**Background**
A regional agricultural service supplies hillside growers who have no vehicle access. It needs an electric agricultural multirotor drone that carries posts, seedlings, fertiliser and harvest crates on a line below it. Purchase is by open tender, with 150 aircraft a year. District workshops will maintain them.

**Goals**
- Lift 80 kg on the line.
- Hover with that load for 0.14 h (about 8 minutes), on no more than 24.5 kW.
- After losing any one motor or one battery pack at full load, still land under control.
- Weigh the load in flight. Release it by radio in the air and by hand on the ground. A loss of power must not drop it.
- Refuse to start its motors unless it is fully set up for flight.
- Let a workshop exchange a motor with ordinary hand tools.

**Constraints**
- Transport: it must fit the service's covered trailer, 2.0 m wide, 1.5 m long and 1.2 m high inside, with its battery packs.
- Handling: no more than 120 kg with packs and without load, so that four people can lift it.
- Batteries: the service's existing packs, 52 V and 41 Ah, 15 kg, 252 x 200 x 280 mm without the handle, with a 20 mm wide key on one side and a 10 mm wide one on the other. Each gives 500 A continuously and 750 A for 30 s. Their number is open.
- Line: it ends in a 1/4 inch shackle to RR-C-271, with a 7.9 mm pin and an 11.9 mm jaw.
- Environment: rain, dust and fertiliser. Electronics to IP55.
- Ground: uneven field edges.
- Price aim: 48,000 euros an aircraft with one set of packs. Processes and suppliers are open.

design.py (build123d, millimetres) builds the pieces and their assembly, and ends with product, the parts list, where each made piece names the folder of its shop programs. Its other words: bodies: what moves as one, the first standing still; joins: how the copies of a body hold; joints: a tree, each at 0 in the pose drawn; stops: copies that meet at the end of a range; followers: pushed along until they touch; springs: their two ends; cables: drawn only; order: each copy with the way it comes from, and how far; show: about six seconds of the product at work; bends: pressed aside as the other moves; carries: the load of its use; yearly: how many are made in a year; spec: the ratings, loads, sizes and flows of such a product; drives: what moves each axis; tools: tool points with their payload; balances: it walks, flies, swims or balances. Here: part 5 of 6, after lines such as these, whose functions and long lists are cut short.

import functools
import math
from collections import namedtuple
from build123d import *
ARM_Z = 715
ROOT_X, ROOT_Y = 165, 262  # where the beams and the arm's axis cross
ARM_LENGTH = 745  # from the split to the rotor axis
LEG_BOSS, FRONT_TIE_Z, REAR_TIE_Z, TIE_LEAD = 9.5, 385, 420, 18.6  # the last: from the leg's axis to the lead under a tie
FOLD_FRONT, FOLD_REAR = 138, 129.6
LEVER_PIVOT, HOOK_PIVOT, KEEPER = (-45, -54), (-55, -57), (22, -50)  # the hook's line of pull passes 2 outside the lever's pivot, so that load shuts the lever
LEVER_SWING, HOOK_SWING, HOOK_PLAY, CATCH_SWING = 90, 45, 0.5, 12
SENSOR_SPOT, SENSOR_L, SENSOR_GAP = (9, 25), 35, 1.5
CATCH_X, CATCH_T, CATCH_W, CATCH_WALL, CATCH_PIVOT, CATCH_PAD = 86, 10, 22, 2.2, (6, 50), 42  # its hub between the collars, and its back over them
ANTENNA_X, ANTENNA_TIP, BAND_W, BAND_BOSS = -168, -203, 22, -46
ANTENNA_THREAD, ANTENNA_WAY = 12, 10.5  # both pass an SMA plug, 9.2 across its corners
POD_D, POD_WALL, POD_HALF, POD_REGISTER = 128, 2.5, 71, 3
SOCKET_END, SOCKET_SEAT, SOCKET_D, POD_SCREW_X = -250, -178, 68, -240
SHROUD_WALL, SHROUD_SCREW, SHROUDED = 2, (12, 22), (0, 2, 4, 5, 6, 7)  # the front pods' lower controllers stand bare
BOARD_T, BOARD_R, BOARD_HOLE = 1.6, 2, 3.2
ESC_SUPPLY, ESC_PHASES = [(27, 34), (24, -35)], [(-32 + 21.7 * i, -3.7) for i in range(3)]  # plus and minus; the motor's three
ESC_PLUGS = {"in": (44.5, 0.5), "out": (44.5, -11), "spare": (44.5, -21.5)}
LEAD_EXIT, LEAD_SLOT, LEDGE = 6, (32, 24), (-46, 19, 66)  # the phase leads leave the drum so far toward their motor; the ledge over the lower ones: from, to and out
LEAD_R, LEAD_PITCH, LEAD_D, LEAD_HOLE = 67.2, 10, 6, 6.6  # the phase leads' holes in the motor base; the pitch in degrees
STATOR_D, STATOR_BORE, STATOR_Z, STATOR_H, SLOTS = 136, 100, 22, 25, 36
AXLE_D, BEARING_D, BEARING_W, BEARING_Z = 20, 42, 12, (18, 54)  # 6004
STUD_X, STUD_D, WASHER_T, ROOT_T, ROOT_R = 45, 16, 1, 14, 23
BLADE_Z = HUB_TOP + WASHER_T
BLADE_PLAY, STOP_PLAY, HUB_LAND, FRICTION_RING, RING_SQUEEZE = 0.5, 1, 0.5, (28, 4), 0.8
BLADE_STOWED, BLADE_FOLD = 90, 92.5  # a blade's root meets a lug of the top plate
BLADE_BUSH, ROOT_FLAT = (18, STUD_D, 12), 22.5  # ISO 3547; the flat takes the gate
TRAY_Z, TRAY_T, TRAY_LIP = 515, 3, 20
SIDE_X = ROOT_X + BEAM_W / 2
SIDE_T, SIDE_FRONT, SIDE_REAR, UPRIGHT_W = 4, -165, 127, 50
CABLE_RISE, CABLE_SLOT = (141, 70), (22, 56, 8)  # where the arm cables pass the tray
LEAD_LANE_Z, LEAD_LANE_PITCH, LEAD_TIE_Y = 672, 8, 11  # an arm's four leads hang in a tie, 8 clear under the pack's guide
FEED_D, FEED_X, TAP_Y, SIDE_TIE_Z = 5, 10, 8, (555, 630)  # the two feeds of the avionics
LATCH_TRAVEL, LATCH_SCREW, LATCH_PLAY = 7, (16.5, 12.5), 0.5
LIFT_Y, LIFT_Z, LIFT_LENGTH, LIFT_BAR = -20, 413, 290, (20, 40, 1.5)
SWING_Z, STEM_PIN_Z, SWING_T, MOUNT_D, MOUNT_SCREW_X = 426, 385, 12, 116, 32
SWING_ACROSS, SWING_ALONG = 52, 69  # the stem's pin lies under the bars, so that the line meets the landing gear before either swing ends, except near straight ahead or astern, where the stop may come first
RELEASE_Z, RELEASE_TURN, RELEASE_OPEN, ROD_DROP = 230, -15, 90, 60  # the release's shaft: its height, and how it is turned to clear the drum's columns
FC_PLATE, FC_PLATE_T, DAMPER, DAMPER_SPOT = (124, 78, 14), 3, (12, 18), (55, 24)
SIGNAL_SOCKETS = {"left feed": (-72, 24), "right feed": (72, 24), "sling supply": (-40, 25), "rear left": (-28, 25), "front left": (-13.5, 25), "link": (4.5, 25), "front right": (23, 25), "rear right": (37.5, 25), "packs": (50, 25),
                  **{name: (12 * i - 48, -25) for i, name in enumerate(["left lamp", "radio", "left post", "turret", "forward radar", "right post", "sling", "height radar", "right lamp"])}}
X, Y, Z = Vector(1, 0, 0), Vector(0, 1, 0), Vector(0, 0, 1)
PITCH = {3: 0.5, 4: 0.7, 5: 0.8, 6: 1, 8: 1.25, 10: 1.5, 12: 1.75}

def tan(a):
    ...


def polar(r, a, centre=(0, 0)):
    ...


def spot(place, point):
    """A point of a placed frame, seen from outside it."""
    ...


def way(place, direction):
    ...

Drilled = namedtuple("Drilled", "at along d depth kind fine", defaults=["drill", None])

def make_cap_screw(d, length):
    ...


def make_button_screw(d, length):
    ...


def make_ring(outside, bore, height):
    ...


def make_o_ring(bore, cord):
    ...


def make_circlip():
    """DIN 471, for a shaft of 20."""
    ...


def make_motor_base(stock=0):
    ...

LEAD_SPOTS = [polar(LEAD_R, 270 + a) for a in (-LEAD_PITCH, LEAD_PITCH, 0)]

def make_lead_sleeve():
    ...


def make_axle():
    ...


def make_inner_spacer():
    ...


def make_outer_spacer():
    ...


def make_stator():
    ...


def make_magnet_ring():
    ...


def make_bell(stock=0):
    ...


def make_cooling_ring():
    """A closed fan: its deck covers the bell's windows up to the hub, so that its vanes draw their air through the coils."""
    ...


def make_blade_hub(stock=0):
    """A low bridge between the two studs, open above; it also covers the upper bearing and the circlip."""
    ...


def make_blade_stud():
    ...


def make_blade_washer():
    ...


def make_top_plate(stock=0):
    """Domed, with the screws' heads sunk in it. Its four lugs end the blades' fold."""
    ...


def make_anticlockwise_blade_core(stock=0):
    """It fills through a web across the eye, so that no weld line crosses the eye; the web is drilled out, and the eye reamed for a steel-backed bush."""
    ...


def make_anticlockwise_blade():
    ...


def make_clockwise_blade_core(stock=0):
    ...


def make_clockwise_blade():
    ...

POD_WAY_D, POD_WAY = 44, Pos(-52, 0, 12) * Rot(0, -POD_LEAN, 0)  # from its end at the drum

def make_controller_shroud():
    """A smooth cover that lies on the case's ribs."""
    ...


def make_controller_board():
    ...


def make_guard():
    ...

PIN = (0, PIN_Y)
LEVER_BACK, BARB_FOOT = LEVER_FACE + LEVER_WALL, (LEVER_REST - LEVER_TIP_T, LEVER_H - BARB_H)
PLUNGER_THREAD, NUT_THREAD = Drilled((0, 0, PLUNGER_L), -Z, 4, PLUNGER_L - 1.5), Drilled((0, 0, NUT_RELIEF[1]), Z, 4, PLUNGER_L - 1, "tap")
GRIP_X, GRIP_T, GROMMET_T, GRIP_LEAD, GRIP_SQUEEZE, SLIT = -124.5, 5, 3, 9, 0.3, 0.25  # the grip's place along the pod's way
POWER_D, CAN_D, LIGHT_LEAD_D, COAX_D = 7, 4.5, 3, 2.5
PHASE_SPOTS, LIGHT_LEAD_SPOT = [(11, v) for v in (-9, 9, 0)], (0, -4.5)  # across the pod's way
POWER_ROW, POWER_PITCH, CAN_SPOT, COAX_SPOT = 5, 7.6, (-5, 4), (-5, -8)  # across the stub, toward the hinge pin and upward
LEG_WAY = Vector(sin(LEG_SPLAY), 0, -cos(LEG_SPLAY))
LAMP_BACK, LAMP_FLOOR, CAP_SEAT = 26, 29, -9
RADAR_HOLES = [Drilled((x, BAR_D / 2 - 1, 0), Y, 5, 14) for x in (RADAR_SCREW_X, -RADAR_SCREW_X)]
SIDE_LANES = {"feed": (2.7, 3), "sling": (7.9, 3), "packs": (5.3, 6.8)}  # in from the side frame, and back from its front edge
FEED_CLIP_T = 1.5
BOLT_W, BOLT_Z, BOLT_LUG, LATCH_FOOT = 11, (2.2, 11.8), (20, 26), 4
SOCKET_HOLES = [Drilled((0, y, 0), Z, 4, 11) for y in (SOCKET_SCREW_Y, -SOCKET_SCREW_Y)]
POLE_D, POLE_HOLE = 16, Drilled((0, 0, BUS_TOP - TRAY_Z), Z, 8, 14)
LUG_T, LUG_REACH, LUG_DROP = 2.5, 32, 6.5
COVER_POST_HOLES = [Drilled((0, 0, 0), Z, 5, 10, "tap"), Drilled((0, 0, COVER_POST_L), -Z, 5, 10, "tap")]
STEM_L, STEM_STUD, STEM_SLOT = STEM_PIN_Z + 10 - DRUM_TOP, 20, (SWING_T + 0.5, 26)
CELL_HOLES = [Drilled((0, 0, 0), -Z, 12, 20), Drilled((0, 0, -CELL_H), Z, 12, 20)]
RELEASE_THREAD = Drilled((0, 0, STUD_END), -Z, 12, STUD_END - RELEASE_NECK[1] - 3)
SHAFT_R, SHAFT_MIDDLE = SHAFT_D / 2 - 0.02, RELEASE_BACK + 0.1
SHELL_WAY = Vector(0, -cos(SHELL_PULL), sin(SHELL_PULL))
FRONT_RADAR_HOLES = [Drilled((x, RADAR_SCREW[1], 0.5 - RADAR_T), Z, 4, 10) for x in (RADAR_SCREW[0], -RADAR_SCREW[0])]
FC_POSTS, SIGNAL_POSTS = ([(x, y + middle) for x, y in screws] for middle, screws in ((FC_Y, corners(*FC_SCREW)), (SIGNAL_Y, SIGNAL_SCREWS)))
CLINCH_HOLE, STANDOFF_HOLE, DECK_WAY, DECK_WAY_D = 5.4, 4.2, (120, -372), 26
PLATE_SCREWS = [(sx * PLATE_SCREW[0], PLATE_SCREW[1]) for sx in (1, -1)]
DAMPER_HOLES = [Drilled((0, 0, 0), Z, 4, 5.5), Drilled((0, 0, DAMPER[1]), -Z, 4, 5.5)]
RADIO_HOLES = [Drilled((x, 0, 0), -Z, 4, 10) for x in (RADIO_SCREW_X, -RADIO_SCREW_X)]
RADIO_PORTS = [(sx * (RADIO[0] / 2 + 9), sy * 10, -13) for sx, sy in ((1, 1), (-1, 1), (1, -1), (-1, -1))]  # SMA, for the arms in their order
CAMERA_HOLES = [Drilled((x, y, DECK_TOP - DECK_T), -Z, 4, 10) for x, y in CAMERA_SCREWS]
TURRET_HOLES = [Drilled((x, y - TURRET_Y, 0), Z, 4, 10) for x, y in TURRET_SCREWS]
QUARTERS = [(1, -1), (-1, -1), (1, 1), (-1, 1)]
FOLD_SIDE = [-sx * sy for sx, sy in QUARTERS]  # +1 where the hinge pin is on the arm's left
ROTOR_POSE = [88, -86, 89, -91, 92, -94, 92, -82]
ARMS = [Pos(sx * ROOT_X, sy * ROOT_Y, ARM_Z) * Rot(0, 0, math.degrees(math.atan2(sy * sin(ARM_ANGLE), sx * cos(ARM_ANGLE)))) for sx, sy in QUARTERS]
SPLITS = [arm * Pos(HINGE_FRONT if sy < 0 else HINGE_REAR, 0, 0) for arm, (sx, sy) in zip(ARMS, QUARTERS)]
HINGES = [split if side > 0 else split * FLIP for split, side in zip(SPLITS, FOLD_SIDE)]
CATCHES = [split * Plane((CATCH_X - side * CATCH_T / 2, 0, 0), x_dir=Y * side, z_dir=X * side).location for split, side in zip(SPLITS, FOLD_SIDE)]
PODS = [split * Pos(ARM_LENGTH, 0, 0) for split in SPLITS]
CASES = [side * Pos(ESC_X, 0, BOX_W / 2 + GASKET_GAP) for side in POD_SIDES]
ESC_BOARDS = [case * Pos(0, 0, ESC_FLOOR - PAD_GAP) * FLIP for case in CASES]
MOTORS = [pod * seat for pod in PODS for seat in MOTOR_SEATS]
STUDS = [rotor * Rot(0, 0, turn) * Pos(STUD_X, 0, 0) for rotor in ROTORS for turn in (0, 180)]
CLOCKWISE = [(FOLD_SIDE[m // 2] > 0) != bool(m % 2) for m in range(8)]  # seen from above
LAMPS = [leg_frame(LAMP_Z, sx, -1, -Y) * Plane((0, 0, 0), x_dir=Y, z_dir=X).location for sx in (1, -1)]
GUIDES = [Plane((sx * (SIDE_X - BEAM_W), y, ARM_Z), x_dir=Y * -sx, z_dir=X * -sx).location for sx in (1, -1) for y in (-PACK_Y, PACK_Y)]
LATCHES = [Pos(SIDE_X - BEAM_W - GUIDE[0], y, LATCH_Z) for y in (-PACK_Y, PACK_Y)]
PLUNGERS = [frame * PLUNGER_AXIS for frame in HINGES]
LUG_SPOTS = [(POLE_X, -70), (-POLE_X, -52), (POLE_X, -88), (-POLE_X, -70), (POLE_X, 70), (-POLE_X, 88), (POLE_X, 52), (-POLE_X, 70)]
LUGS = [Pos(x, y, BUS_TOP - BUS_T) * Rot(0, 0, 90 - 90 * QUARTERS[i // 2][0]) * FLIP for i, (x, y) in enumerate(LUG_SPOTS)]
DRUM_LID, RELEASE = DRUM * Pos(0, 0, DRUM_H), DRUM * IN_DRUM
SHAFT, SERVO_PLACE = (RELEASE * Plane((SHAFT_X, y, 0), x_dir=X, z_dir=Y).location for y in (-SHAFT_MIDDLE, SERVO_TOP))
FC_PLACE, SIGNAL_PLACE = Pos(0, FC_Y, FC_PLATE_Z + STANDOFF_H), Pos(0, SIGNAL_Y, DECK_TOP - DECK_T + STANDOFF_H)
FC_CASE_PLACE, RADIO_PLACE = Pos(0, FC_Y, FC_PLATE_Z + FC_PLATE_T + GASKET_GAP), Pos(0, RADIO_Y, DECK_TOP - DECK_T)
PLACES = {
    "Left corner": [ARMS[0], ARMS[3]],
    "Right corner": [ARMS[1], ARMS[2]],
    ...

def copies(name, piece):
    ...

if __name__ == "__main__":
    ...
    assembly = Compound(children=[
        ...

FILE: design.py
        *copies("Controller board", make_controller_board()),  # Controller board
        *copies("Controller board screw", make_button_screw(3, 6)),  # Controller board screw
        *copies("Controller screw", make_cap_screw(4, 25)),  # Controller screw
        *copies("Controller shroud", make_controller_shroud()),  # Controller shroud
        *copies("Shroud screw", make_button_screw(3, 6)),  # Shroud screw
        *copies("Guard", make_guard()),  # Guard
        *copies("Guard screw", make_button_screw(4, 10)),  # Guard screw
        *copies("Motor base", make_motor_base()),  # Motor base
        *copies("Lead sleeve", make_lead_sleeve()),  # Lead sleeve
        *copies("Base screw", make_cap_screw(6, 16)),  # Base screw
        *copies("Axle", make_axle()),  # Axle
        *copies("Stator", make_stator()),  # Stator
        *copies("Bearing inner ring", make_ring(27, AXLE_D, BEARING_W)),  # Bearing inner ring
        *copies("Bearing outer ring", make_ring(BEARING_D, 27.4, BEARING_W)),  # Bearing outer ring
        *copies("Inner spacer", make_inner_spacer()),  # Inner spacer
        *copies("Outer spacer", make_outer_spacer()),  # Outer spacer
        *copies("Circlip", make_circlip()),  # Circlip
        *copies("Bell", make_bell()),  # Bell
        *copies("Magnet ring", make_magnet_ring()),  # Magnet ring
        *copies("Cooling ring", make_cooling_ring()),  # Cooling ring
        *copies("Cooling ring screw", make_button_screw(3, 8)),  # Cooling ring screw
        *copies("Blade hub", make_blade_hub()),  # Blade hub
        *copies("Hub screw", make_cap_screw(5, 14)),  # Hub screw
        *copies("Blade stud", make_blade_stud()),  # Blade stud
        *copies("Blade washer", make_blade_washer()),  # Blade washer
        *copies("Clockwise blade core", make_clockwise_blade_core()),  # Clockwise blade core
        *copies("Anticlockwise blade core", make_anticlockwise_blade_core()),  # Anticlockwise blade core
        *copies("Clockwise blade", make_clockwise_blade()),  # Clockwise blade
        *copies("Anticlockwise blade", make_anticlockwise_blade()),  # Anticlockwise blade
        *copies("Blade bush", make_ring(*BLADE_BUSH)),  # Blade bush
        *copies("Friction ring", make_o_ring(*FRICTION_RING)),  # Friction ring
        *copies("Top plate", make_top_plate()),  # Top plate
        *copies("Blade screw", make_button_screw(10, 25)),  # Blade screw
    ])


# ---- The product
def named(name, index=0, of=1):
    """The names of one share of a piece's copies: of=4 gives an arm's, of=8 a motor's."""
    count = len(PLACES[name]) // of
    return [f"{name}-{index * count + i + 1}" for i in range(count)]


def one(name, index=0):
    return f"{name}-{index + 1}"


def share(names, index=0, of=1):
    return [copy for name in names for copy in named(name, index, of)]


def numbers(v):
    return [round(c, 4) for c in v]


def made(name, material, finish, **more):
    return {name: {"folder": name.lower().replace(" ", "_"), "material": material, "finish": finish, **more}}


def bought(name, what, material, finish, grams, **more):
    return {name: {"bought": what, "material": material, "finish": finish, "grams": grams, **more}}


def threads(holes, male=False):
    return [{"male": male, "d": hole.d, "pitch": PITCH[hole.d], "from": numbers(hole.at), "to": numbers(Vector(hole.at) + Vector(hole.along) * hole.depth)} for hole in holes]


# The aluminium castings are heat treated to T6, and the gaskets' foam is closed-cell EPDM
CAST, WROUGHT, SHEET, STAINLESS, NYLON = "aluminium A356", "aluminium 6061-T6", "aluminium 5052-H32", "stainless steel 303", "PA6-GF30"
BLACK, GRAPHITE, SLATE, PALE, SHELL, BLADE = "#1c1c1e paint", "#2e2e30 paint", "#4a4a4c paint", "#c8c8c8 paint", "#a8a8aa plastic", "#232325 plastic"
SERVO_NAME = "sealed CAN servo 40 x 20 x 26 with steel gears and a two-flat output, 1.5 N m, 3.5 N m peak, 24 V 8.5 W"
STANDARD = {
    "CLINCH M4": ["Deck clinch nut", "Plate clinch nut", "Roof clinch nut"],
    "DIN6799 4": ["Hook pin clip"],
    "DIN6799 6": ["Keeper clip", "Sling pin clip"],
    "FOOT 10x3": ["Clip pad"],
    "GLAND M12": ["Flight gland"],
    "ISO7040 M6": ["Tray nut", "Brace nut", "Lift nut", "Deck nut"],
    "ISO2338 4x20": ["Catch pin"],
    "ISO4035 M12": ["Rod nut", "Antenna nut"],
    "ISO4035 M8x1": ["Lock sensor nut"],
    "ISO4762 M4x10": ["Pin lock screw"],
    "ISO4762 M4x16": ["Light screw"],
    "ISO4762 M4x25": ["Controller screw"],
    "ISO4762 M5x12": ["Mount screw"],
    "ISO4762 M5x14": ["Height radar screw", "Hub screw"],
    "ISO4762 M5x16": ["Leg screw"],
    "ISO4762 M5x18": ["Tee screw"],
    "ISO4762 M5x20": ["Lamp screw"],
    "ISO4762 M6x16": ["Deck bolt", "Base screw"],
    "ISO4762 M6x18": ["Leg flange screw"],
    "ISO4762 M6x45": ["Guide bolt"],
    "ISO7380 M10x25": ["Blade screw"],
    "ISO7380 M3x6": ["Nose board screw", "Controller board screw", "Shroud screw"],
    "ISO7380 M3x8": ["Cooling ring screw", "Servo screw"],
    "ISO7380 M4x10": ["Rib screw", "Sensor screw", "Turret plate screw", "Surround screw", "Lead tie screw", "Guard screw"],
    "ISO7380 M4x12": ["Socket screw", "Lid screw", "Latch screw", "Flight case screw"],
    "ISO7380 M4x14": ["Turret screw"],
    "ISO7380 M4x16": ["Roof screw"],
    "ISO7380 M4x6": ["Damper screw"],
    "ISO7380 M4x8": ["Shell screw", "Bracket screw", "Tap screw", "Flight plate screw", "Lever pin screw"],
    "ISO7380 M5x10": ["Bar screw", "Cover screw", "Tube screw"],
    "ISO7380 M5x20": ["Clip screw"],
    "ISO7380 M6x10": ["Lug screw"],
    "ISO7380 M6x12": ["Beam screw"],
    "ISO7380 M6x16": ["Tray bolt", "Brace bolt", "Lift bolt"],
    "ISO7380 M6x25": ["Rib bolt"],
    "ISO7380 M8x16": ["Pin screw"],
    "ISO7380 M8x20": ["Pole screw"],
    "ORING 28x4": ["Friction ring"],
    "STANDOFF M3x8": ["Board standoff"],
    "TAPPING 4.2x9.5": ["Duct screw"],
}
PIECES = {
    **made("Left corner", CAST, BLACK), **made("Right corner", CAST, BLACK), **made("Side beam", WROUGHT, BLACK), **made("Cross beam", WROUGHT, BLACK),
    **made("Beam sleeve", WROUGHT, "aluminium"), **made("Cable grip", "silicone", "black rubber"), **made("Phase grommet", "silicone", "black rubber"), **made("Corner grommet", "silicone", "black rubber"),
    **made("Bay brace", SHEET, GRAPHITE), **made("Deck rib", WROUGHT, "aluminium"),
    **made("Cable duct", "PVC", "black plastic"), **made("Duct lid", "PVC", "black plastic"), **made("Leg socket", CAST, BLACK), **made("Leg loop", WROUGHT, BLACK), **made("Tee clamp", CAST, BLACK),
    **made("Front bar", WROUGHT, BLACK), **made("Rear bar", WROUGHT, BLACK), **made("Lamp housing", CAST, GRAPHITE), **made("Lamp cap", CAST, BLACK),
    **made("Side frame", SHEET, GRAPHITE), **made("Pack guide", WROUGHT, BLACK), **made("Narrow pack guide", WROUGHT, BLACK), **made("Battery tray", SHEET, SLATE),
    **made("Socket gasket", "foam", "black rubber"), **made("Bus bar", "copper", BLACK),
    **made("Bus cover", "PC V0", "#38383a plastic"), **made("Cover post", WROUGHT, "aluminium", threads=threads(COVER_POST_HOLES)),
    **made("Lift side bar", WROUGHT, GRAPHITE), **made("Lift middle bar", WROUGHT, GRAPHITE), **made("Lift end bar", WROUGHT, GRAPHITE),
    **made("Swing mount", CAST, BLACK), **made("Swing link", WROUGHT, "aluminium"), **made("Sling stem", WROUGHT, GRAPHITE, threads=threads([Drilled((0, 0, -STEM_STUD), Z, 12, STEM_STUD - 3)], True)),
    **made("Sling drum", CAST, BLACK),
    **made("Drum lid", CAST, BLACK),
    **made("Sling rod", "alloy steel 42CrMo4", "black zinc flake steel"), **made("Deck", SHEET, BLACK),
    **made("Flight board", "FR4", "green"), **made("Signal board", "FR4", "green"), **made("Flight case", CAST, "aluminium"), **made("Flight plate", SHEET, "aluminium"), **made("Flight gasket", "foam", "black rubber"),
    **made("Roof frame", SHEET, "aluminium"), **made("Turret plate", SHEET, "aluminium"), **made("Nose shell", "ASA", SHELL), **made("Bay surround", CAST, SLATE),
    **made("Controller shroud", "ASA", "#58585a plastic"),
    **made("Beacon ring", "PC", "#ff8a30 plastic"), **made("Antenna band", CAST, BLACK), **made("Fork knuckle", CAST, BLACK), **made("Tongue knuckle", CAST, BLACK),
    **made("Hinge bush", "phosphor bronze", "bronze"), **made("Hinge pin", "stainless steel 420", "stainless steel"), **made("Pin cap", "stainless steel 304", "stainless steel"),
    **made("Latch lever", CAST, GRAPHITE), **made("Latch hook", "alloy steel 42CrMo4", "zinc steel"), **made("Safety catch", CAST, "#e8681c paint"),
    **made("Hook screw", "stainless steel 420", "stainless steel", threads=threads([PLUNGER_THREAD], True)), **made("Hook nut", STAINLESS, "stainless steel", threads=threads([NUT_THREAD])),
    **made("Catch spring", "stainless steel 304", "stainless steel"), **made("Pod", CAST, BLACK), **made("Stow clip", "ASA", "black plastic"),
    **made("Controller case", CAST, SLATE), **made("Controller gasket", "foam", "black rubber"),
    **made("Controller board", "FR4", "green"), **made("Guard", "ASA", "#b4b4b6 plastic"), **made("Motor base", CAST, PALE), **made("Axle", STAINLESS, "stainless steel"),
    **made("Inner spacer", WROUGHT, "aluminium"), **made("Outer spacer", WROUGHT, "aluminium"), **made("Bell", CAST, PALE), **made("Cooling ring", NYLON, "#2a2a2c plastic"), **made("Blade hub", CAST, GRAPHITE),
    **made("Blade stud", STAINLESS, "stainless steel"), **made("Blade washer", "acetal (POM)", "black plastic"), **made("Top plate", CAST, SLATE),
    **made("Clockwise blade", NYLON, BLADE), **made("Anticlockwise blade", NYLON, BLADE), **made("Clockwise blade core", NYLON, BLADE), **made("Anticlockwise blade core", NYLON, BLADE),
    **made("Lead bracket", "ASA", "#2e2e30 plastic"), **made("Lead boot", "ASA", "#b4b4b6 plastic"),
    **made("Release body", WROUGHT, "aluminium", threads=threads([RELEASE_THREAD], True)), **made("Release shaft", "stainless steel 420", "stainless steel"),
    # The carbon tubes come cut to length and drilled, with an outer ply of glass that parts the carbon from the aluminium sockets.
    **bought("Front stub", "carbon fibre tube 66 x 61 x 263", "carbon fibre", "#1a1a1c plastic", 205),
    **bought("Rear stub", "carbon fibre tube 66 x 61 x 353", "carbon fibre", "#1a1a1c plastic", 275),
    **bought("Arm tube", "carbon fibre tube 60 x 56 x 539", "carbon fibre", "#1a1a1c plastic", 305),
    **bought("Tube eyelet", "glass-epoxy insulating bush 5.2 x 6.9 x 2.5", "FR4", "green", 0.1),
    **bought("Thermal pad", "two-part liquid silicone gap filler, 3.5 W/mK, 7 ml", "silicone", "grey rubber", 21),
    **bought("Stator", "frameless outrunner motor 136 x 25, 36N42P, 60 rpm/V, 52 V 7 kW", "electrical steel", "copper", 1300),
    **bought("Magnet ring", "frameless outrunner motor 136 x 25, 36N42P, 60 rpm/V, 52 V 7 kW", "steel", "steel", 335),
    **bought("Circlip", "circlip DIN 471 20 x 1.2", "stainless spring steel 301", "stainless steel", 1.3, flexible=True),
    **bought("Battery pack", "lithium battery pack 14S 52 V 41 Ah, 500 A, 750 A for 30 s, with BMS on CAN, switch, precharge, fuse and thermistor", "PC", "#58585a plastic", 15000),
    **bought("Pack socket", "sealed battery blade socket, 2 poles and 4 signal pins, 80 V 500 A, 750 A for 30 s", "PA6", "black plastic", 130, threads=threads(SOCKET_HOLES)),
    **bought("Socket blade", "sealed battery blade socket, 2 poles and 4 signal pins, 80 V 500 A, 750 A for 30 s", "copper", "silver", 88, threads=threads([POLE_HOLE])),
    **bought("Deck grommet", "rubber grommet for a 26 mm hole", "rubber", "black rubber", 2),
    **bought("Cable tie", "cable tie 3.6 x 150", "PA6", "black plastic", 0.5),
    **bought("Tray grommet", "rubber grommet for a 22 x 56 slot", "rubber", "black rubber", 3),
    **bought("Tap fuse", "fuse holder with M4 ring tag and 5 A 80 V fuse", "PA6", "black plastic", 6),
    **bought("Ring terminal", "crimp ring terminal 0.5 mm2 M4, with insulation grip", "copper", "tin", 1),
    **bought("Pack latch case", "sprung slam latch with ring pull, 7 mm throw, 1 kN", "zinc", "black paint", 25),
    **bought("Pack latch", "sprung slam latch with ring pull, 7 mm throw, 1 kN", "stainless steel 304", "stainless steel", 50),
    **bought("Leg tie", "cable tie 8 mm with a saddle", "PA6", "black plastic", 2),
    **bought("Bar tie", "cable tie 8 x 150", "PA6", "black plastic", 2),
    **bought("Lead tie", "cable tie 4.8 mm with an M4 screw saddle", "PA6", "black plastic", 2),
    **bought("Side tie", "cable tie 3.6 x 100", "PA6", "black plastic", 0.4),
    **bought("Lift tie", "cable tie 4.8 x 200", "PA6", "black plastic", 1),
    **bought("Feed clip", "twin cable clamp for 5 mm leads, M4", "PA6", "black plastic", 1),
    **bought("Drum vent", "screw-in membrane vent M12 x 1.5", "PA6", "black plastic", 4, threads=[{"male": True, "d": 12, "pitch": 1.5, "from": [0, 0, 0], "to": [0, 0, -8]}]),
    **bought("Drum gland", "low-head potted cable gland M12 x 1.5 with O-ring, for a 5 mm lead, IP67", "aluminium", "black anodised aluminium", 3,
             threads=[{"male": True, "d": 12, "pitch": 1.5, "from": [0, 0, 0], "to": [0, 0, -8]}]),
    **bought("Rod boot", "ribbed rubber boot for a 12 mm rod", "rubber EPDM", "black rubber", 7),
    **bought("Shell buffer", "self-adhesive conical rubber buffer 25 x 22", "rubber EPDM", "black rubber", 15),
    **bought("Case vent", "self-adhesive vent 10 mm, a membrane on a polyester backing", "PET", "white plastic", 0.1),
    **bought("Damper", f"silicone gel vibration mount {DAMPER[0]} x {DAMPER[1]}, M4 both ends, 0.6 N/mm", "silicone", "grey rubber", 4, threads=threads(DAMPER_HOLES)),
    **bought("Radio", "sealed video and control radio, 2.4 and 5.8 GHz, 1 W, 4 SMA, 12 V 7 W", "aluminium", "black paint", 130, threads=threads(RADIO_HOLES)),
    **bought("Lock sensor", "inductive proximity switch M8 x 1 x 35, 2 mm on all metals, 12 V 0.1 W, IP67", "stainless steel 303", "stainless steel", 9,
             threads=[{"male": True, "d": 8, "pitch": 1, "from": [0, 0, -SENSOR_L], "to": [0, 0, -1]}]),
    **bought("Hook spring", "torsion spring 0.8 x 8.4, 3 turns, legs 14, 65 degrees of preload", "stainless spring steel 301", "stainless steel", 0.4, flexible=True),
    **bought("Lever pin washer", "large washer ISO 7093 M4", "stainless steel 304", "stainless steel", 0.8),
    **bought("Blade bush", "steel-backed PTFE bush ISO 3547 16 x 18 x 12", "steel", "tin", 4.8),
    **bought("Lever pin", "hardened dowel pin ISO 8734 8 x 24", "stainless steel 420", "stainless steel", 9.3),
    **bought("Hook pin", "hardened clevis pin 6 x 21 with a groove for an E-clip", "stainless steel 420", "stainless steel", 5.6),
    **bought("Keeper pin", "hardened clevis pin 8 x 37 with a groove for an E-clip", "stainless steel 420", "stainless steel", 16),
    **bought("Swing pin", "hardened clevis pin 8 x 46 with a groove for an E-clip", "stainless steel 420", "stainless steel", 20),
    **bought("Stem pin", "hardened clevis pin 8 x 28 with a groove for an E-clip", "stainless steel 420", "stainless steel", 13),
    **bought("Disc springs", "six conical spring washers DIN 6796 M6, 14 x 6.4 x 1.5, in series, 3.6 kN/mm", "spring steel", "zinc flake steel", 8.6),
    **bought("Hook shim", "shim ring DIN 988 6 x 12, chosen from 0.1 to 1", "stainless spring steel 301", "stainless steel", 0.3),
    **bought("Lead sleeve", "silicone cable sleeve 6.6 x 6 x 10", "silicone", "black rubber", 0.1),
    **bought("Cable lug", "crimp cable lug 25 mm2 M6", "copper", "tin", 12),
    **bought("Load cell", "tension load cell 200 kg M12 with CAN amplifier and loop-through socket, 24 V 0.5 W", "aluminium", "aluminium", 240, threads=threads(CELL_HOLES)),
    **bought("Release servo", SERVO_NAME, "aluminium", "black paint", 68), **bought("Servo output", SERVO_NAME, "stainless steel 303", "stainless steel", 2.3),
    **bought("Drum plug", "rubber blanking plug for an 8 mm hole", "rubber EPDM", "black rubber", 0.5),
    **bought("Lamp panel", "potted LED flood module 52 V 15 W", "PC", "#e4e4e4 plastic", 95),
    **bought("Height radar", "millimetre-wave height and rear radar 24 V 6 W, CAN", "PC", "#202022 plastic", 620, threads=threads(RADAR_HOLES)),
    **bought("Forward radar", "millimetre-wave obstacle radar 24 V 4 W, CAN", "PC", "#1e1e20 plastic", 190, threads=threads(FRONT_RADAR_HOLES)),
    **bought("Camera", "digital FPV camera 12 V 3 W", "PC", "#1e1e20 plastic", 110, threads=threads(CAMERA_HOLES)),
    **bought("Turret", "scanning radar with amber beacon LEDs 24 V 15 W, CAN", "PC", "#a4a4a6 plastic", 750, threads=threads(TURRET_HOLES)),
    **bought("Antenna post", "RTK GNSS receiver antenna 24 V 1 W, CAN", "ASA", SHELL, 70, threads=threads([Drilled((0, 0, 0), -Z, 12, 12)], True)),
    **bought("Rod antenna", "2.4 and 5.8 GHz rod antenna, M12 foot, lead with SMA plug", "TPU", "black plastic", 35, threads=threads([Drilled((0, 0, 0), Z, ANTENNA_THREAD, 11)], True)),
    **bought("Position light", "LED position light 12 V 3 W", "PC", "#29292b plastic", 70),
    "Bearing inner ring": {"bought": "BEARING 6004"},
    "Bearing outer ring": {"bought": "BEARING 6004"},
    # Screws and nuts stand in rain and fertiliser: class 10.9 with zinc flake to ISO 10683, and stainless on the bus and at the carbon tubes.
    **{name: {"bought": size, **({"finish": "zinc flake steel"} if " M" in size and size.startswith("ISO") else {})} for size, names in STANDARD.items() for name in names},
    **{name: {"bought": size, "finish": "stainless steel"} for size, names in STANDARD.items() for name in names if name in ("Pole screw", "Lug screw", "Tap screw", "Tube screw", "Catch pin") or size.startswith("DIN6799")},
    **{name: {"bought": size, "finish": "black zinc flake steel"} for size, names in STANDARD.items() for name in names if name in ("Shell screw", "Bracket screw", "Shroud screw", "Light screw", "Blade screw")},
}

ARM_NAMES = ["front right", "front left", "rear right", "rear left"]
ROTOR_NAMES = [f"{arm} {level} rotor" for arm in ARM_NAMES for level in ("upper", "lower")]
BLADE_NAMES = [rotor.replace("rotor", f"blade {letter}") for rotor in ROTOR_NAMES for letter in "AB"]
BLADE_COPIES = [one("Clockwise blade" if CLOCKWISE[b // 2] else "Anticlockwise blade", b // 4 * 2 + b % 2) for b in range(16)]
CORE_COPIES = [copy.replace("-", " core-") for copy in BLADE_COPIES]
PACK_NAMES = ["front pack latch", "rear pack latch"]
CORNER_COPIES = ["Left corner-1", "Right corner-1", "Right corner-2", "Left corner-2"]
STUB_COPIES = ["Front stub-1", "Front stub-2", "Rear stub-1", "Rear stub-2"]
ON_ARM = ["Tongue knuckle", "Hinge bush", "Keeper pin", "Keeper clip", "Lock sensor", "Lock sensor nut", "Catch pin", "Catch spring", "Arm tube", "Pod", "Phase grommet", "Position light", "Light screw", "Controller case", "Controller gasket",
          "Thermal pad", "Controller board", "Controller board screw", "Controller screw", "Guard", "Guard screw", "Motor base", "Base screw", "Axle", "Stator", "Bearing inner ring",
          "Inner spacer", "Circlip", "Lead sleeve", "Cable grip", "Lead bracket", "Bracket screw", "Lead boot"]
ON_ROTOR = ["Bell", "Magnet ring", "Bearing outer ring", "Outer spacer", "Cooling ring", "Cooling ring screw", "Blade hub", "Hub screw", "Blade stud", "Blade washer", "Friction ring", "Top plate", "Blade screw"]
BODIES = {
    "frame": ["Side beam-1"],
    **{f"{arm} arm": share(ON_ARM, k, 4) + [one(name, i + k) for name in ("Tube screw", "Tube eyelet") for i in (8, 12)] + (share(["Stow clip", "Clip screw", "Clip pad"], k - 2, 2) if k > 1 else [])
       + [one(name, i) for name in ("Controller shroud", "Shroud screw") for i, m in enumerate(SHROUDED) if m // 2 == k] for k, arm in enumerate(ARM_NAMES)},
    **{f"{arm} lever": share(["Latch lever", "Hook pin", "Hook pin clip", "Hook spring"], k, 4) for k, arm in enumerate(ARM_NAMES)},
    **{f"{arm} hook": share(["Latch hook", "Hook screw", "Disc springs", "Hook shim", "Hook nut"], k, 4) for k, arm in enumerate(ARM_NAMES)},
    **{f"{arm} catch": named("Safety catch", k, 4) for k, arm in enumerate(ARM_NAMES)},
    **{rotor: share(ON_ROTOR, m, 8) for m, rotor in enumerate(ROTOR_NAMES)},
    **{blade: [BLADE_COPIES[b], CORE_COPIES[b], one("Blade bush", b)] for b, blade in enumerate(BLADE_NAMES)},
    "swing link": ["Swing link-1"],
    "sling": ["Sling pin clip-2"] + share(["Sling stem", "Stem pin", "Sling drum", "Drum vent", "Drum gland", "Load cell", "Drum lid", "Lid screw", "Drum plug", "Rod nut", "Release body", "Release servo", "Servo screw"]),
    "release": share(["Release shaft", "Servo output"]),
    "rod": share(["Sling rod", "Rod boot"]),
    **{latch: [one("Pack latch", i)] for i, latch in enumerate(PACK_NAMES)},
}

JOINS = [
    # Beams and tubes are bonded with epoxy, and locked by screws. Every screw that has no lock nut goes in with threadlocker.
    *([CORNER_COPIES[k], beam, "glue"] for k in range(4) for beam in (one("Side beam", k % 2), one("Cross beam", k // 2))),
    *([one("Leg socket", k), one("Leg loop", k % 2), "glue"] for k in range(4)),
    *([CORNER_COPIES[k], STUB_COPIES[k], "glue"] for k in range(4)),
    *([one(name, k), STUB_COPIES[k], "glue"] for k in range(4) for name in ("Fork knuckle", "Antenna band")),
    *([one(name, k), one("Arm tube", k), "glue"] for k in range(4) for name in ("Tongue knuckle", "Pod")),
    *([one("Tee clamp", k), one("Leg loop", k % 2), "clamp"] for k in range(4)),
    *([one("Tee clamp", k), "Rear bar-1" if k > 1 else "Front bar-1", "glue"] for k in range(4)),
    *([one("Lamp housing", k), one("Leg loop", k), "clamp"] for k in range(2)),
    *([one("Lamp panel", k), one("Lamp housing", k), "glue"] for k in range(2)),
    # The lift frame is TIG welded.
    *([side, bar, "weld"] for side in named("Lift side bar") for bar in share(["Lift middle bar", "Lift end bar"])),
    *([copy, "Deck-1", "press"] for copy in named("Board standoff")[:len(SIGNAL_POSTS)] + named("Deck clinch nut")),
    *([copy, "Flight plate-1", "press"] for copy in named("Board standoff")[len(SIGNAL_POSTS):] + named("Plate clinch nut")),
    ["Case vent-1", "Flight case-1", "glue"],  # self-adhesive
    *([copy, one("Side beam", k), "glue"] for k, copy in enumerate(named("Shell buffer"))),  # self-adhesive
    *([copy, one("Leg loop", k % 2), "tie"] for k, copy in enumerate(named("Leg tie"))),
    ["Rod boot-1", "Sling rod-1", "press"],
    ["Drum plug-1", "Sling drum-1", "press"],
    *([copy, "Battery tray-1", "rests"] for copy in named("Battery pack")),
    ["Sling pin clip-1", "Swing pin-1", "snap"],
    ["Sling pin clip-2", "Stem pin-1", "snap"],
    *([one(clip, k), one(pin, k), "snap"] for k in range(4) for clip, pin in (("Keeper clip", "Keeper pin"), ("Hook pin clip", "Hook pin"))),
    *([one("Duct lid", k), one("Cable duct", k), "snap"] for k in range(2)),
    *([copy, one("Side frame", i // 2), "tie"] for i, copy in enumerate(named("Side tie"))),
    *([copy, "Lift middle bar-1", "tie"] for copy in named("Lift tie")),
    ["Bar tie-1", "Front bar-1", "tie"],
    *([copy, "Turret plate-1" if i < len(PLATE_SCREWS) else "Roof frame-1", "press"] for i, copy in enumerate(named("Roof clinch nut"))),
    *([one("Tube eyelet", 4 * i + k), STUB_COPIES[k] if i < 2 else one("Arm tube", k), "glue"] for i in range(4) for k in range(4)),
    *([copy, one("Tongue knuckle", k), "press"] for k in range(4) for copy in share(["Hinge bush", "Catch pin"], k, 4)),
    *([copy, one("Fork knuckle", k), "press"] for k in range(4) for copy in named("Lever pin", k, 4)),
    *([one(name, m), one("Motor base", m), how] for m in range(8) for name, how in (("Axle", "press"), ("Stator", "glue"))),
    # The inner rings are only a push fit, and the circlip holds them
    *([copy, one(seat, m), "press"] for m in range(8) for ring, seat in (("Bearing inner ring", "Axle"), ("Bearing outer ring", "Bell")) for copy in named(ring, m, 8)),
    *([copy, "Deck-1", "snap"] for copy in named("Deck grommet")),
    *([copy, "Battery tray-1", "snap"] for copy in named("Tray grommet")),

    *([one(plug, k), bore, "press"] for k in range(4) for plug, bore in (("Cable grip", one("Pod", k)), ("Phase grommet", one("Pod", k)), ("Corner grommet", CORNER_COPIES[k]))),
    *([copy, one("Stow clip", k), "glue"] for k in range(2) for copy in named("Clip pad", k, 2)),  # self-adhesive
    *([copy, one("Motor base", m), "glue"] for m in range(8) for copy in named("Lead sleeve", m, 8)),
    *([one("Lead boot", k), one("Motor base", 2 * k), "glue"] for k in range(4)),
    *([one("Circlip", m), one("Axle", m), "snap"] for m in range(8)),
    *([one("Thermal pad", m), one("Controller case", m), "glue"] for m in range(8)),  # it cures in place
    *([one("Magnet ring", m), one("Bell", m), "glue"] for m in range(8)),
    *([blade, core, "overmould"] for blade, core in zip(BLADE_COPIES, CORE_COPIES)),
    *([one("Blade bush", b), core, "press"] for b, core in enumerate(CORE_COPIES)),
    *([copy, one("Blade hub", m), "press"] for m in range(8) for copy in named("Blade stud", m, 8)),
]


def hinge(name, on_body, moves, place, at=(0, 0, 0), axis=Z, **more):
    return {"name": name, "type": "hinge", "on": on_body, "moves": moves, "at": numbers(spot(place, at)), "axis": numbers(way(place, axis)), **more}


def rotor_way(m):
    """+1 where the rotor turns about its own z the positive way."""
    return (-1 if CLOCKWISE[m] else 1) * (-1 if m % 2 else 1)


STOW_SPLAY = (8, 8, -22, -22)  # how far the folded blades are turned toward the hinge pin's side


def blades_stowed(k):
    """Both rotors square to the arm, and their blades folded back along it."""
    pose = {}
    for m in (2 * k, 2 * k + 1):
        up = -1 if m % 2 else 1
        pose[ROTOR_NAMES[m]] = rotor_way(m) * (up * (90 - FOLD_SIDE[k] * STOW_SPLAY[k]) - ROTOR_POSE[m])
        pose.update({BLADE_NAMES[2 * m]: up * BLADE_STOWED, BLADE_NAMES[2 * m + 1]: -up * BLADE_STOWED})
    return pose


def unlatched(k):
    return {f"{ARM_NAMES[k]} catch": CATCH_SWING, f"{ARM_NAMES[k]} lever": LEVER_SWING}


def before_folding(k):
    """The front arm folds first; the rear one then clips on to it."""
    front = {**before_folding(k - 2), f"{ARM_NAMES[k - 2]} fold": FOLD_FRONT} if k > 1 else {}
    return {**front, **blades_stowed(k), **unlatched(k)}


JOINTS, STOPS = [], []
for k, arm in enumerate(ARM_NAMES):
    fork, tongue, lever, hook, catch = (one(name, k) for name in ("Fork knuckle", "Tongue knuckle", "Latch lever", "Latch hook", "Safety catch"))
    fold, latched = FOLD_REAR if k > 1 else FOLD_FRONT, [one("Hook screw", k), one("Keeper pin", k)]
    JOINTS += [hinge(f"{arm} fold", "frame", f"{arm} arm", HINGES[k], (*PIN, 0), range=[0, fold], after=before_folding(k), holds_by=latched),
               hinge(f"{arm} catch", f"{arm} arm", f"{arm} catch", CATCHES[k], (*CATCH_PIVOT, CATCH_T / 2), -Z, range=[0, CATCH_SWING]),
               hinge(f"{arm} lever", "frame", f"{arm} lever", HINGES[k], (*LEVER_PIVOT, 0), -Z, range=[0, LEVER_SWING], after={f"{arm} catch": CATCH_SWING}, holds_by=[catch, lever]),
               hinge(f"{arm} hook", f"{arm} lever", f"{arm} hook", HINGES[k], (*HOOK_PIVOT, 0), range=[-HOOK_PLAY, HOOK_SWING])]
    STOPS += [{"joint": f"{arm} {joint}", "at": at, "between": pair} for joint, at, pair in (
        ("fold", 0, [tongue, fork]), ("fold", fold, [one("Stow clip", k - 2), one("Arm tube", k - 2)] if k > 1 else [tongue, fork]), ("catch", 0, [catch, tongue]),
        ("catch", CATCH_SWING, [catch, tongue]), ("lever", 0, [lever, tongue]), ("lever", LEVER_SWING, [lever, fork]), ("hook", -HOOK_PLAY, [hook, lever]), ("hook", HOOK_SWING, [hook, lever]))]
JOINTS += [hinge(rotor, f"{ARM_NAMES[m // 2]} arm", rotor, MOTORS[m], (0, 0, sum(BEARING_Z) / 2), Z * rotor_way(m)) for m, rotor in enumerate(ROTOR_NAMES)]
for b, blade in enumerate(BLADE_NAMES):
    JOINTS.append(hinge(blade, ROTOR_NAMES[b // 2], blade, STUDS[b], (0, 0, BLADE_Z + ROOT_T / 2), range=[-BLADE_FOLD, BLADE_FOLD], holds_by=[one("Blade washer", 2 * b + 1), BLADE_COPIES[b]]))
    STOPS += [{"joint": blade, "at": at, "between": [BLADE_COPIES[b], one("Top plate", b // 2)]} for at in (-BLADE_FOLD, BLADE_FOLD)]
JOINTS += [hinge("swing across", "frame", "swing link", Pos(0, LIFT_Y, SWING_Z), axis=Y, range=[-SWING_ACROSS, SWING_ACROSS], holds_by="load"),
           hinge("swing along", "swing link", "sling", Pos(0, LIFT_Y, STEM_PIN_Z), axis=X, range=[-SWING_ALONG, SWING_ALONG], holds_by="load"),
           hinge("release", "sling", "release", SHAFT, (0, 0, SHAFT_MIDDLE), range=[0, RELEASE_OPEN]),
           {**hinge("rod drop", "sling", "rod", RELEASE, axis=-Z, range=[0, ROD_DROP], comes_out=True), "type": "slide"}]
for i, latch in enumerate(PACK_NAMES):
    JOINTS.append({**hinge(latch, "frame", latch, LATCHES[i], (BOLT_LUG[0], 0, sum(BOLT_Z) / 2), X, range=[0, LATCH_TRAVEL]), "type": "slide"})
    STOPS += [{"joint": latch, "at": at, "between": [one("Pack latch", i), one("Pack latch case", i)]} for at in (0, LATCH_TRAVEL)]
STOPS += [*({"joint": "swing across", "at": at, "between": ["Sling drum-1", "Lift middle bar-1"]} for at in (-SWING_ACROSS, SWING_ACROSS)),
          *({"joint": "swing along", "at": at, "between": ["Sling drum-1", bar]} for at, bar in zip((-SWING_ALONG, SWING_ALONG), named("Lift end bar"))),
          {"joint": "rod drop", "at": 0, "between": ["Sling rod-1", "Release body-1"]}]


def put(name, index=0, of=1, back=Z, travel=40, only=slice(None)):
    """Steps for a share of a piece's copies. Each comes along a direction of its own frame, and those that come the same way go in together."""
    steps = {}
    for copy in named(name, index, of)[only]:
        steps.setdefault(tuple(numbers(way(PLACES[name][int(copy.rpartition("-")[2]) - 1], back))), []).append(copy)
    return [{"put": names, "from": list(direction), "travel": travel} for direction, names in steps.items()]


def put_from(names, direction, travel):
    return [{"put": names, "from": numbers(direction), "travel": travel}]


def group(title, steps, direction, travel):
    return [{"group": title, "steps": steps}, *put_from([f"@{title}"], direction, travel)]


def frame_steps():
    def side(k):
        return [{"put": [CORNER_COPIES[k]]}, *put_from([one("Side beam", k)], Y, 70), *put_from([CORNER_COPIES[k + 2]], Y, 70)]

    def loop(k):
        steps = [{"put": [one("Leg loop", k)]}]
        for j in (k, k + 2):
            steps += [*put("Tee clamp", j, 4, travel=480), *put("Tee screw", j, 4), *put("Leg socket", j, 4, -LEG_WAY, 100), *put("Leg screw", j, 4)]
        return steps

    gear = [*loop(0), *put_from(["Front bar-1", "Rear bar-1"], -X, 60), *group("left leg", loop(1), -X, 60), *put("Bar screw")]
    roof = [{"put": ["Roof frame-1"]}, *put("Roof clinch nut", travel=10, only=slice(len(PLATE_SCREWS), None)), *put_from(["Deck rib-1"], X, 20), *put_from(["Deck rib-2"], -X, 20), *put("Roof screw")]
    return [*side(0), *put_from(named("Cross beam"), -X, 70), *group("left side", side(1), -X, 70), *put_from(["Bay brace-1"], Y, 20),
            *group("roof frame", roof, -Y, 100), *put("Rib bolt"), *put("Beam screw"),
            *put("Beam sleeve"), *put("Cable duct"), *put("Duct screw"), *put("Duct lid", travel=10),
            *group("landing gear", gear, -Z, 60), *(step for i in range(16) for step in put("Leg flange screw", i, 16, travel=60)), *put("Lamp housing"), *put("Lamp cap", back=-Z), *put("Lamp screw"), *put("Lamp panel"),
            *put("Height radar", back=Y), *put("Height radar screw", travel=50), {"put": share(["Leg tie", "Bar tie"]), "in_place": "tied"}]


def bay_steps():
    tray = [{"put": ["Battery tray-1"]}, *put("Socket gasket"), *put_from(share(["Pack socket", "Socket blade"]), Z, 40), *put("Feed clip"), *put("Socket screw"), *put("Cover post", back=-Z), *put("Cover screw", 0, 2), *put("Bus bar", back=-Z), *put("Pole screw"),
            *put("Cable lug"), *put("Lug screw"), *put("Tap fuse"), *put("Ring terminal"), *put("Tap screw"), *put("Bus cover", back=-Z, travel=50), *put("Cover screw", 1, 2), *put("Tray grommet", travel=10),
            *put("Bay surround", back=-Y, travel=60), *put("Surround screw", travel=20)]
    swing = [{"put": ["Sling stem-1"]}, *put("Swing link", back=Y), *put("Stem pin"), *put("Sling pin clip", 1, 2, -X, 15), *put("Swing mount"), *put("Swing pin", travel=60),
             *put("Sling pin clip", 0, 2, -X, 15)]
    lift = [{"put": ["Lift side bar-1"]}, *put_from(share(["Lift middle bar", "Lift end bar"]), -X, 20), *put_from(["Lift side bar-2"], -X, 20), *group("swing", swing, Z, 150), *put("Mount screw", travel=60)]
    release = [{"put": ["Release body-1"]}, *put("Sling rod", back=-Z, travel=50), *put("Release shaft", back=-Z), *put_from(share(["Release servo", "Servo output"]), way(SERVO_PLACE, -Z), 15), *put("Servo screw"),
               *put("Rod nut", back=-Z), *put("Load cell")]
    guides = [step for i, guide in enumerate(share(["Pack guide", "Narrow pack guide"]))
              for step in group(f"guide {i + 1}", [{"put": [guide]}, *put("Lead tie", i, 4, -Z), *put("Lead tie screw", i, 4)], way(GUIDES[i], Z), 60)]
    return [*group("tray", tray, -Z, 400), *put_from(["Side frame-1"], X, 15), *put_from(["Side frame-2"], -X, 15), *guides, *put("Guide bolt", travel=50),
            {"put": named("Side tie"), "in_place": "tied"},
            *put_from(share(["Pack latch case", "Pack latch"]), Z, 20), *put("Latch screw"), *put("Tray bolt"), *put("Tray nut", travel=15), *put("Brace bolt"), *put("Brace nut"), *group("lift frame", lift, -Z, 60), *put("Lift bolt"), *put("Lift nut", travel=30), *put("Sling drum"), *put("Drum vent"),
            *put("Drum gland", travel=15), *group("cell and release", release, -Z, 120), *put("Drum lid", travel=220), *put("Lid screw"), *put("Drum plug", travel=10),
            *put("Rod boot", back=-Z, travel=170), {"put": named("Lift tie"), "in_place": "tied"}]


def nose_steps():
    signal, flight = slice(len(SIGNAL_POSTS)), slice(len(SIGNAL_POSTS), None)
    controller = [{"put": ["Flight plate-1"]}, *put("Board standoff", back=-Z, only=flight), *put("Plate clinch nut", travel=10), *put("Flight board"), *put("Nose board screw", only=flight),
                  *put("Flight gasket"), *put("Flight case"), *put("Flight case screw"), *put("Flight gland"), *put("Case vent")]
    deck = [{"put": ["Deck-1"]}, *put("Board standoff", back=-Z, only=signal), *put("Deck clinch nut", travel=10), *put("Deck grommet", travel=10), *put("Damper"), *put("Damper screw"),
            *put("Forward radar"), *put("Camera", back=-Z), *put("Radio", back=-Z), *put("Sensor screw"), *put("Signal board"), *put("Nose board screw", only=signal),
            *group("flight controller", controller, Z, 20), *put("Flight plate screw", travel=60)]
    plate = [{"put": ["Turret plate-1"]}, *put("Roof clinch nut", travel=10, only=slice(len(PLATE_SCREWS)))]
    shell = [{"put": ["Nose shell-1"]}, *put("Beacon ring"), *put("Turret"), *group("turret plate", plate, -Z, 60), *put("Turret screw"), *put("Antenna post"), *put("Antenna nut")]
    return [*group("avionics", deck, -Z, 190), *put("Deck bolt", travel=80), *put("Deck nut"), *put("Rib screw"), {"put": named("Cable tie"), "in_place": "tied"},
            *put("Shell buffer", travel=10), *group("nose", shell, SHELL_WAY, 320), *put("Turret plate screw"), *put("Shell screw")]


def motor_steps(m):
    """The motor is closed, balanced and run on the bench, and goes on as a unit."""
    low, high = ([one("Bearing inner ring", b), one("Bearing outer ring", b)] for b in (2 * m, 2 * m + 1))
    up = way(MOTORS[m], Z)
    base = [{"put": [one("Motor base", m)]}, *put("Lead sleeve", m, 8), *put("Axle", m, 8, -Z, 80), *put("Stator", m, 8)]
    bell = [{"put": [one("Bell", m)]}, *put("Magnet ring", m, 8, -Z), *put_from(low, up, 60), *put("Inner spacer", m, 8), *put("Outer spacer", m, 8), *put_from(high, up, 20)]
    hub = [{"put": [one("Blade hub", m)]}, *put("Blade stud", m, 8, -Z)]
    return [*group(f"motor {m + 1}", [*base, *group(f"bell {m + 1}", bell, up, 65), *put("Circlip", m, 8, travel=10)], up, 20), *put("Base screw", m, 8, travel=90),
            *group(f"hub {m + 1}", hub, up, 20), *put("Hub screw", m, 8), *put("Cooling ring", m, 8), *put("Cooling ring screw", m, 8)]


def arm_steps(k):
    out, name = way(ARMS[k], X), ARM_NAMES[k]
    stub_steps, tube_steps = ([{"put": [tube]}, *put("Tube eyelet", i + k, 16, travel=5), *put("Tube eyelet", i + 4 + k, 16, travel=5)] for tube, i in ((STUB_COPIES[k], 0), (one("Arm tube", k), 8)))
    arm = [{"put": [one("Tongue knuckle", k)]}, *put("Hinge bush", k, 4, travel=15), *put("Keeper pin", k, 4, travel=45), *put("Keeper clip", k, 4, -X, 15), *put("Lock sensor", k, 4), *put("Lock sensor nut", k, 4, travel=10),
           *group(f"{name} tube", tube_steps, out, 100), *put("Tube screw", 8 + k, 16), *put("Pod", k, 4, X, 100), *put("Tube screw", 12 + k, 16), *put("Position light", k, 4, X), *put("Light screw", k, 4),
           {"put": [one("Phase grommet", k)], "path": [numbers(way(MOTORS[2 * k], X) * 60), numbers(way(MOTORS[2 * k], Z) * 110)]},
           {"put": [one("Cable grip", k)], "path": [numbers(way(MOTORS[2 * k], X) * 50), numbers(way(PODS[k], Y) * 70)]}]
    if k > 1:
        arm += [*put("Stow clip", k - 2, 2, X), *put("Clip screw", k - 2, 2), *put("Clip pad", k - 2, 2, -Z, 10)]
    for m in (2 * k, 2 * k + 1):
        controller = [{"put": [one("Controller case", m)]}, {"put": [one("Thermal pad", m)], "in_place": "poured"}, *put("Controller board", m, 8), *put("Controller board screw", m, 8)]
        arm += [*motor_steps(m), *put("Controller gasket", m, 8), *group(f"controller {m + 1}", controller, way(CASES[m], Z), 30), *put("Controller screw", m, 8),
                *put("Guard", m, 8, travel=60), *put("Guard screw", m, 8)]
        if m in SHROUDED:
            arm += [step for piece in ("Controller shroud", "Shroud screw") for step in put(piece, SHROUDED.index(m), len(SHROUDED))]
    arm += [*put("Lead bracket", k, 4, travel=60), *put("Bracket screw", k, 4), *put("Lead boot", k, 4)]
    plunger = [{"put": [one("Hook screw", k)]}, *put("Disc springs", k, 4, travel=30), *put("Hook shim", k, 4, travel=20)]
    hook = [{"put": [one("Latch hook", k)]}, {"group": f"{name} plunger", "steps": plunger}, {"put": [f"@{name} plunger"], "path": [numbers(way(PLUNGERS[k], -Z)), numbers(way(HINGES[k], Z) * 20)]},
            *put("Hook nut", k, 4, travel=25), *put("Hook spring", k, 4, travel=10)]
    latch = [{"put": [one("Latch lever", k)]}, *group(f"{name} hook", hook, way(HINGES[k], Y), 40), *put("Hook pin", k, 4), *put("Hook pin clip", k, 4, -X, 15)]
    catch = {"put": [one("Safety catch", k)], "turn": {"at": numbers(spot(CATCHES[k], CATCH_PIVOT)), "axis": numbers(way(CATCHES[k], -Z)), "angle": CATCH_SWING}, "from": [0, 0, 1], "travel": 40}
    return [*put_from([one("Corner grommet", k)], -out, 10), *group(f"{name} stub", stub_steps, out, 100), *put("Tube screw", k, 16), *put("Antenna band", k, 4, X, 140), *put("Rod antenna", k, 4, -Z), *put("Fork knuckle", k, 4, X, 100),
            *put("Tube screw", 4 + k, 16), *group(f"{name} arm", arm, out, 40), *put("Hinge pin", k, 4, travel=100), *put("Pin lock screw", k, 4), *put("Pin cap", k, 4), *put("Pin screw", k, 4),
            {"group": f"{name} latch", "steps": latch}, {"put": [f"@{name} latch"], "path": [numbers(out * 1.5), numbers(way(HINGES[k], -Y) * 30)]},
            *put("Lever pin", k, 4), *put("Lever pin washer", k, 4), *put("Lever pin screw", k, 4), *put("Catch spring", k, 4), catch, *put("Catch pin", k, 4, travel=25)]


def blade_steps(m):
    up = way(MOTORS[m], Z)
    blades = [step for b in (2 * m, 2 * m + 1) for step in group(BLADE_NAMES[b], [{"put": [CORE_COPIES[b]]}, *put_from([BLADE_COPIES[b]], up, 40), *put("Blade bush", b, 16, travel=20)], up, 30)]
    return [*put("Blade washer", m, 8, only=slice(0, 4, 2)), *blades, *put("Blade washer", m, 8, only=slice(1, 4, 2)), *put("Friction ring", m, 8), *put("Top plate", m, 8), *put("Blade screw", m, 8)]


ORDER = [*frame_steps(), *bay_steps(), *(step for k in range(4) for step in arm_steps(k)), *nose_steps(), *(step for m in range(8) for step in blade_steps(m)),
         {**put("Battery pack", travel=340)[0], "aside": {bolt: [LATCH_TRAVEL, 0, 0] for bolt in named("Pack latch")}}]


# 52 V bus (58.8 V full): two packs in parallel, each with its switch, precharge and fuse, through the blade sockets to the bus bars; 490 A in hover with the full load, 1200 A for seconds.
#   One pack alone bears the hover. The packs report over their signal pins, and stay off until both are seated and within 1 V of each other.
#   Each motor controller has its own pair of 10 mm2 silicone wire from a lug (60 A in hover, 150 A peak), and gives its motor three leads of 10 mm2 with a thin FEP skin (100 A, 190 A peak).
#   All five end in bullets that are crimped on the bench: 6 mm for the phases, a 7 mm socket for plus and a 7 mm pin for minus, so that none fits another's place. The controller makes its own 12 V and 3.3 V.
#   An arm's harness is made and tested with its lugs and plugs on, and takes its slit grommets afterward. Motors, controllers and antennas unplug; an arm comes off with its harness, from the bus and the signal board.
#   The signal board has two sheathed feeds of 2 x 0.5 mm2 (2 A), one down each side frame, each with its own tags, 5 A fuse, plug and diode. Either alone bears the load, and the board reports one that is dead.
#   The rotors have no brake, encoder or fan: the controllers work out the rotor's angle, and the bells pump the air.
# Four rails from the signal board, each from a fused 100 V, 1 A converter of its own. Every outlet but the flight board's own has a fuse.
#   Flight, 12 V 0.3 A: the flight board, and the signal board's own chips. Radio, 12 V 0.85 A: the radio, which feeds the camera, and the flight board's second feed.
#   Turret, 24 V 0.65 A. Sensors, 24 V 0.55 A: both antenna posts, forward radar and height radar. Each has CAN in its lead; the load cell has a lead for each.
#   The release's servo has its own driver and angle sensor, and takes CAN and 24 V from the load cell's loop-through: 0.35 A more on the sensors' rail while it turns. Without power it stays where it is.
#   The lamps run on the bus, 0.3 A each, and are switched in their returns.
#   Each voltage has a plug of its own: 2 ways for the lamps' 52 V, 3 for the feeds, 4 for 24 V, 6 for the arms' signals, and 8 for the radio's 12 V.
# Motor commands: two CAN lines at 1 Mbit/s, each from one pod through the nose to the pod opposite, and ended at both pods. Each arm's shielded lead also has a PWM line for each motor, as a backup.
#   The upper controller feeds the position light (12 V, 0.25 A); the lower one reads the arm's lock sensor, and the motors don't start until all four arms are locked.
# Sensors and packs: a third CAN line at 250 kbit/s, which the signal board passes on to the flight board.
# Radio: the camera's lead, and a coaxial lead to each rod antenna, end on the radio. The packs' switches cut all drives; the remote's stop disarms them.
# The leads' plugs, their boots on the bus, and the braided sleeve that they run in over each hinge aren't drawn
def cable(d, finish, *runs):
    """Each run is a body and its corner points. Corners are rounded to three diameters, or as far as the straights allow."""
    route = [(body, Vector(point)) for body, *points in runs for point in points]
    legs = [b[1] - a[1] for a, b in zip(route, route[1:])]
    need = [0, *(3.2 * d * tan(a.get_angle(b) / 2) for a, b in zip(legs, legs[1:])), 0]
    room = [min(1, (leg.length - 0.5) / (need[i] + need[i + 1] + 0.01)) for i, leg in enumerate(legs)]
    through = [[route[0][0], numbers(route[0][1]), numbers(legs[0].normalized())]]
    for i, (body, point) in enumerate(route[1:-1], 1):
        cut = need[i] * min(room[i - 1], room[i])
        for sign, leg in ((-1, legs[i - 1]), (1, legs[i]))[cut < 0.5:]:
            through.append([body, numbers(point + leg.normalized() * sign * cut), numbers(leg.normalized())])
    return {"d": d, "finish": finish, "through": [*through, [route[-1][0], numbers(route[-1][1]), numbers(legs[-1].normalized())]]}


def spots(place, *points):
    return [spot(place, point) for point in points]


def quarter(k, *points):
    """Points given for the rear right quarter, mirrored into an arm's."""
    return [(QUARTERS[k][0] * x, QUARTERS[k][1] * y, z) for x, y, z in points]


def in_arm(frame, k, *points):
    """Points along an arm, with y toward its hinge pin."""
    return spots(frame, *((x, FOLD_SIDE[k] * y, z) for x, y, z in points))


TWIST_X, TWIST_R, TWIST_PITCH, TWIST_TURNS = 130, 21, 110, 3
DUCT_LANE_Z, FEED_Z, FEED_SPLIT, TAG_TURN = 676.5, TRAY_Z - TRAY_T - FEED_CLIP_T - FEED_D / 2, 16, 41.5


def through_grip(k, y, z):
    return spots(PODS[k] * POD_WAY, (GRIP_X - 30, y, z), (GRIP_X + 15, y, z))


def over_hinge(k, y, z, entry, exit):
    """From the corner's way over the hinge to the cable grip. In the arm tube the leads are laid in a loose twist, which gives 110 when it is drawn tight; the fold takes 75."""
    fixed = in_arm(ARMS[k], k, (entry, y, z), (40, y, z)) + in_arm(SPLITS[k], k, (-55, y + 10, z), (-8, y + 10, z))
    start = math.degrees(math.atan2(exit[1], exit[0]))
    twist = [(TWIST_X + TWIST_PITCH * i / 6, *polar(TWIST_R, start + 60 * i)) for i in range(6 * TWIST_TURNS + 1)]
    return fixed, in_arm(SPLITS[k], k, (8, y + 10, z), (60, y + 10, z)) + spots(SPLITS[k], *twist) + through_grip(k, *exit)


def power_lead(m, pole):
    k, side = m // 2, 1 if m % 2 else -1
    lug_y = abs(LUG_SPOTS[2 * k + pole][1])
    rank = 2 * (lug_y > abs(LUG_SPOTS[2 * k + 1 - pole][1])) + m % 2  # the four leads of an arm lie one above another
    y, z, height, x = lug_y + 3.6 * side, POWER_PITCH * (1.5 - rank), LEAD_LANE_Z - LEAD_LANE_PITCH * rank, CABLE_RISE[0]
    mouth = spot(LUGS[2 * k + pole], (LUG_REACH, 0, LUG_DROP - 0.5))
    u, v = ESC_SUPPLY[pole]
    fixed, moving = over_hinge(k, POWER_ROW, z, -36, (side * GRIP_LEAD, side * math.copysign(GRIP_LEAD, v)))
    return cable(POWER_D, "black rubber" if pole else "red rubber",
                 ("frame", mouth + Y * QUARTERS[k][1] * 2 * side, *quarter(k, (x, y, mouth.Z), (x, y, height), (x, 150 + 3 * rank, height), (x, 205, ARM_Z + z)), *fixed),
                 (f"{ARM_NAMES[k]} arm", *moving, *spots(ESC_BOARDS[m], (u - 40, 0.9 * v, 42), (u, v, 42), (u, v, BOARD_T))))


def phase_lead(m, i):
    """The lead of the nearest socket is laid in a loop."""
    (u, v), (y, z), x, hole = ESC_PHASES[i], PHASE_SPOTS[i], (-7, 7, 0)[i], LEAD_SPOTS[i]
    rise = [(u, v, 24), (u - 40, v, 24), (u - 40, v + 37, 24), (u - 5, v + 37, 30)] if i == 2 else [(u, v, 40)]
    run = [(s, y if m % 2 else -y, z) for s in (-34, x - POD_WAY.position.X)]
    return cable(LEAD_D, "#b8b8b8 rubber", (f"{ARM_NAMES[m // 2]} arm", *spots(ESC_BOARDS[m], (u, v, BOARD_T), *rise), *spots(PODS[m // 2] * POD_WAY, *run),
                                       *spots(MOTORS[m], (x, -LEAD_R - 0.6, LEAD_EXIT - POD_HALF), (*hole, -25), (*hole, STATOR_Z - 5))))


def from_plug(m, plug, height, back=0):
    """Up from a controller's plug, and back toward the middle of its box."""
    u, v = ESC_PLUGS[plug]
    return spots(ESC_BOARDS[m], (u, v, BOARD_T), (u, v, height), *([(u - back, v / 3, height)] if back else []))


def from_socket(name, height, du=0):
    u, v = SIGNAL_SOCKETS[name]
    return spots(SIGNAL_PLACE, (u + du, v, BOARD_T), (u + du, v, height))


def through_deck(sx, slot, top, low):
    """Down through one of nine places in the deck's way."""
    x, y = polar(9, 40 * slot, DECK_WAY)
    return [(sx * x, y, top), (sx * x, y, low)]


def down_from(name, sx, slot, low=668, du=0):
    height = 26 + 5 * slot
    return from_socket(name, height, du) + through_deck(sx, slot, SIGNAL_PLACE.position.Z + height, low)


def to_corner(k, x, z, duct_x, duct_z):
    """From under the deck, below the cross beam, and for a rear arm along the duct."""
    sx = QUARTERS[k][0]
    if k < 2:
        return [(sx * x, -290, z), (sx * x, -222, z)]
    return [(sx * x, -290, z), (sx * x, -240, z), (sx * duct_x, -205, duct_z), (sx * duct_x, 205, duct_z), (sx * 122, 222, duct_z)]


def can_lead(k):
    fixed, moving = over_hinge(k, *CAN_SPOT, -56, (-GRIP_LEAD - 1, 0))
    return cable(CAN_D, "grey rubber", ("frame", *down_from(ARM_NAMES[k], QUARTERS[k][0], k // 2, 666), *to_corner(k, 113 + 9 * (k // 2), 676, ROOT_X - 5, DUCT_LANE_Z), *fixed),
                 (f"{ARM_NAMES[k]} arm", *moving, *from_plug(2 * k, "in", 33, 50)[::-1]))


def lock_lead(k):
    (x, z), y = SENSOR_SPOT, LEVER_BACK + SENSOR_GAP + SENSOR_L
    return cable(LIGHT_LEAD_D, "black rubber", (f"{ARM_NAMES[k]} arm", *spots(HINGES[k], (x, y, z), (x, y + 12, z), (x, -6, 0), (ARM_LENGTH + SOCKET_END, 0, 0)),
                                                *through_grip(k, GRIP_LEAD + 1, 0), *from_plug(2 * k + 1, "spare", 33, 50)[::-1]))


def aerial_lead(k):
    (x, y, z), sx, lane, low = RADIO_PORTS[k], QUARTERS[k][0], 113 + 9 * (k // 2), 670
    return cable(COAX_D, "black rubber", ("frame", *spots(RADIO_PLACE, (x, y, z), (sx * (80 - y), y, z)), (sx * lane, -320, low),
                                       *to_corner(k, lane, low, ROOT_X - 6.5, DUCT_LANE_Z + 4.5), *in_arm(ARMS[k], k, (-56, *COAX_SPOT), (0, *COAX_SPOT), (40, -3, -18)), *in_arm(SPLITS[k], k, (ANTENNA_X, 0, -20), (ANTENNA_X, 0, BAND_BOSS + 11))))


def lamp_lead(k):
    sx = QUARTERS[k][0]
    return cable(3, "black rubber", ("frame", *down_from(("right lamp", "left lamp")[k], sx, 5, 658), (sx * 140, -308, 656),
                                     *spots(LAMPS[k], (0, 343, 24), (0, 273, 24), (0, 238, 21), (0, 138, 21), (0, 121, TIE_LEAD), (0, 40, TIE_LEAD), (0, 40, LAMP_FLOOR))))


def down_the_side(sx, lane, x, z):
    """From under the deck, and through both ties on a side frame."""
    u, v = SIDE_LANES[lane]
    return [(sx * x, -290, z), (sx * x, -225, z), (sx * (SIDE_X - u), -195, z), *((sx * (SIDE_X - u), SIDE_FRONT + v, height) for height in (z, SIDE_TIE_Z[0] - 8))]
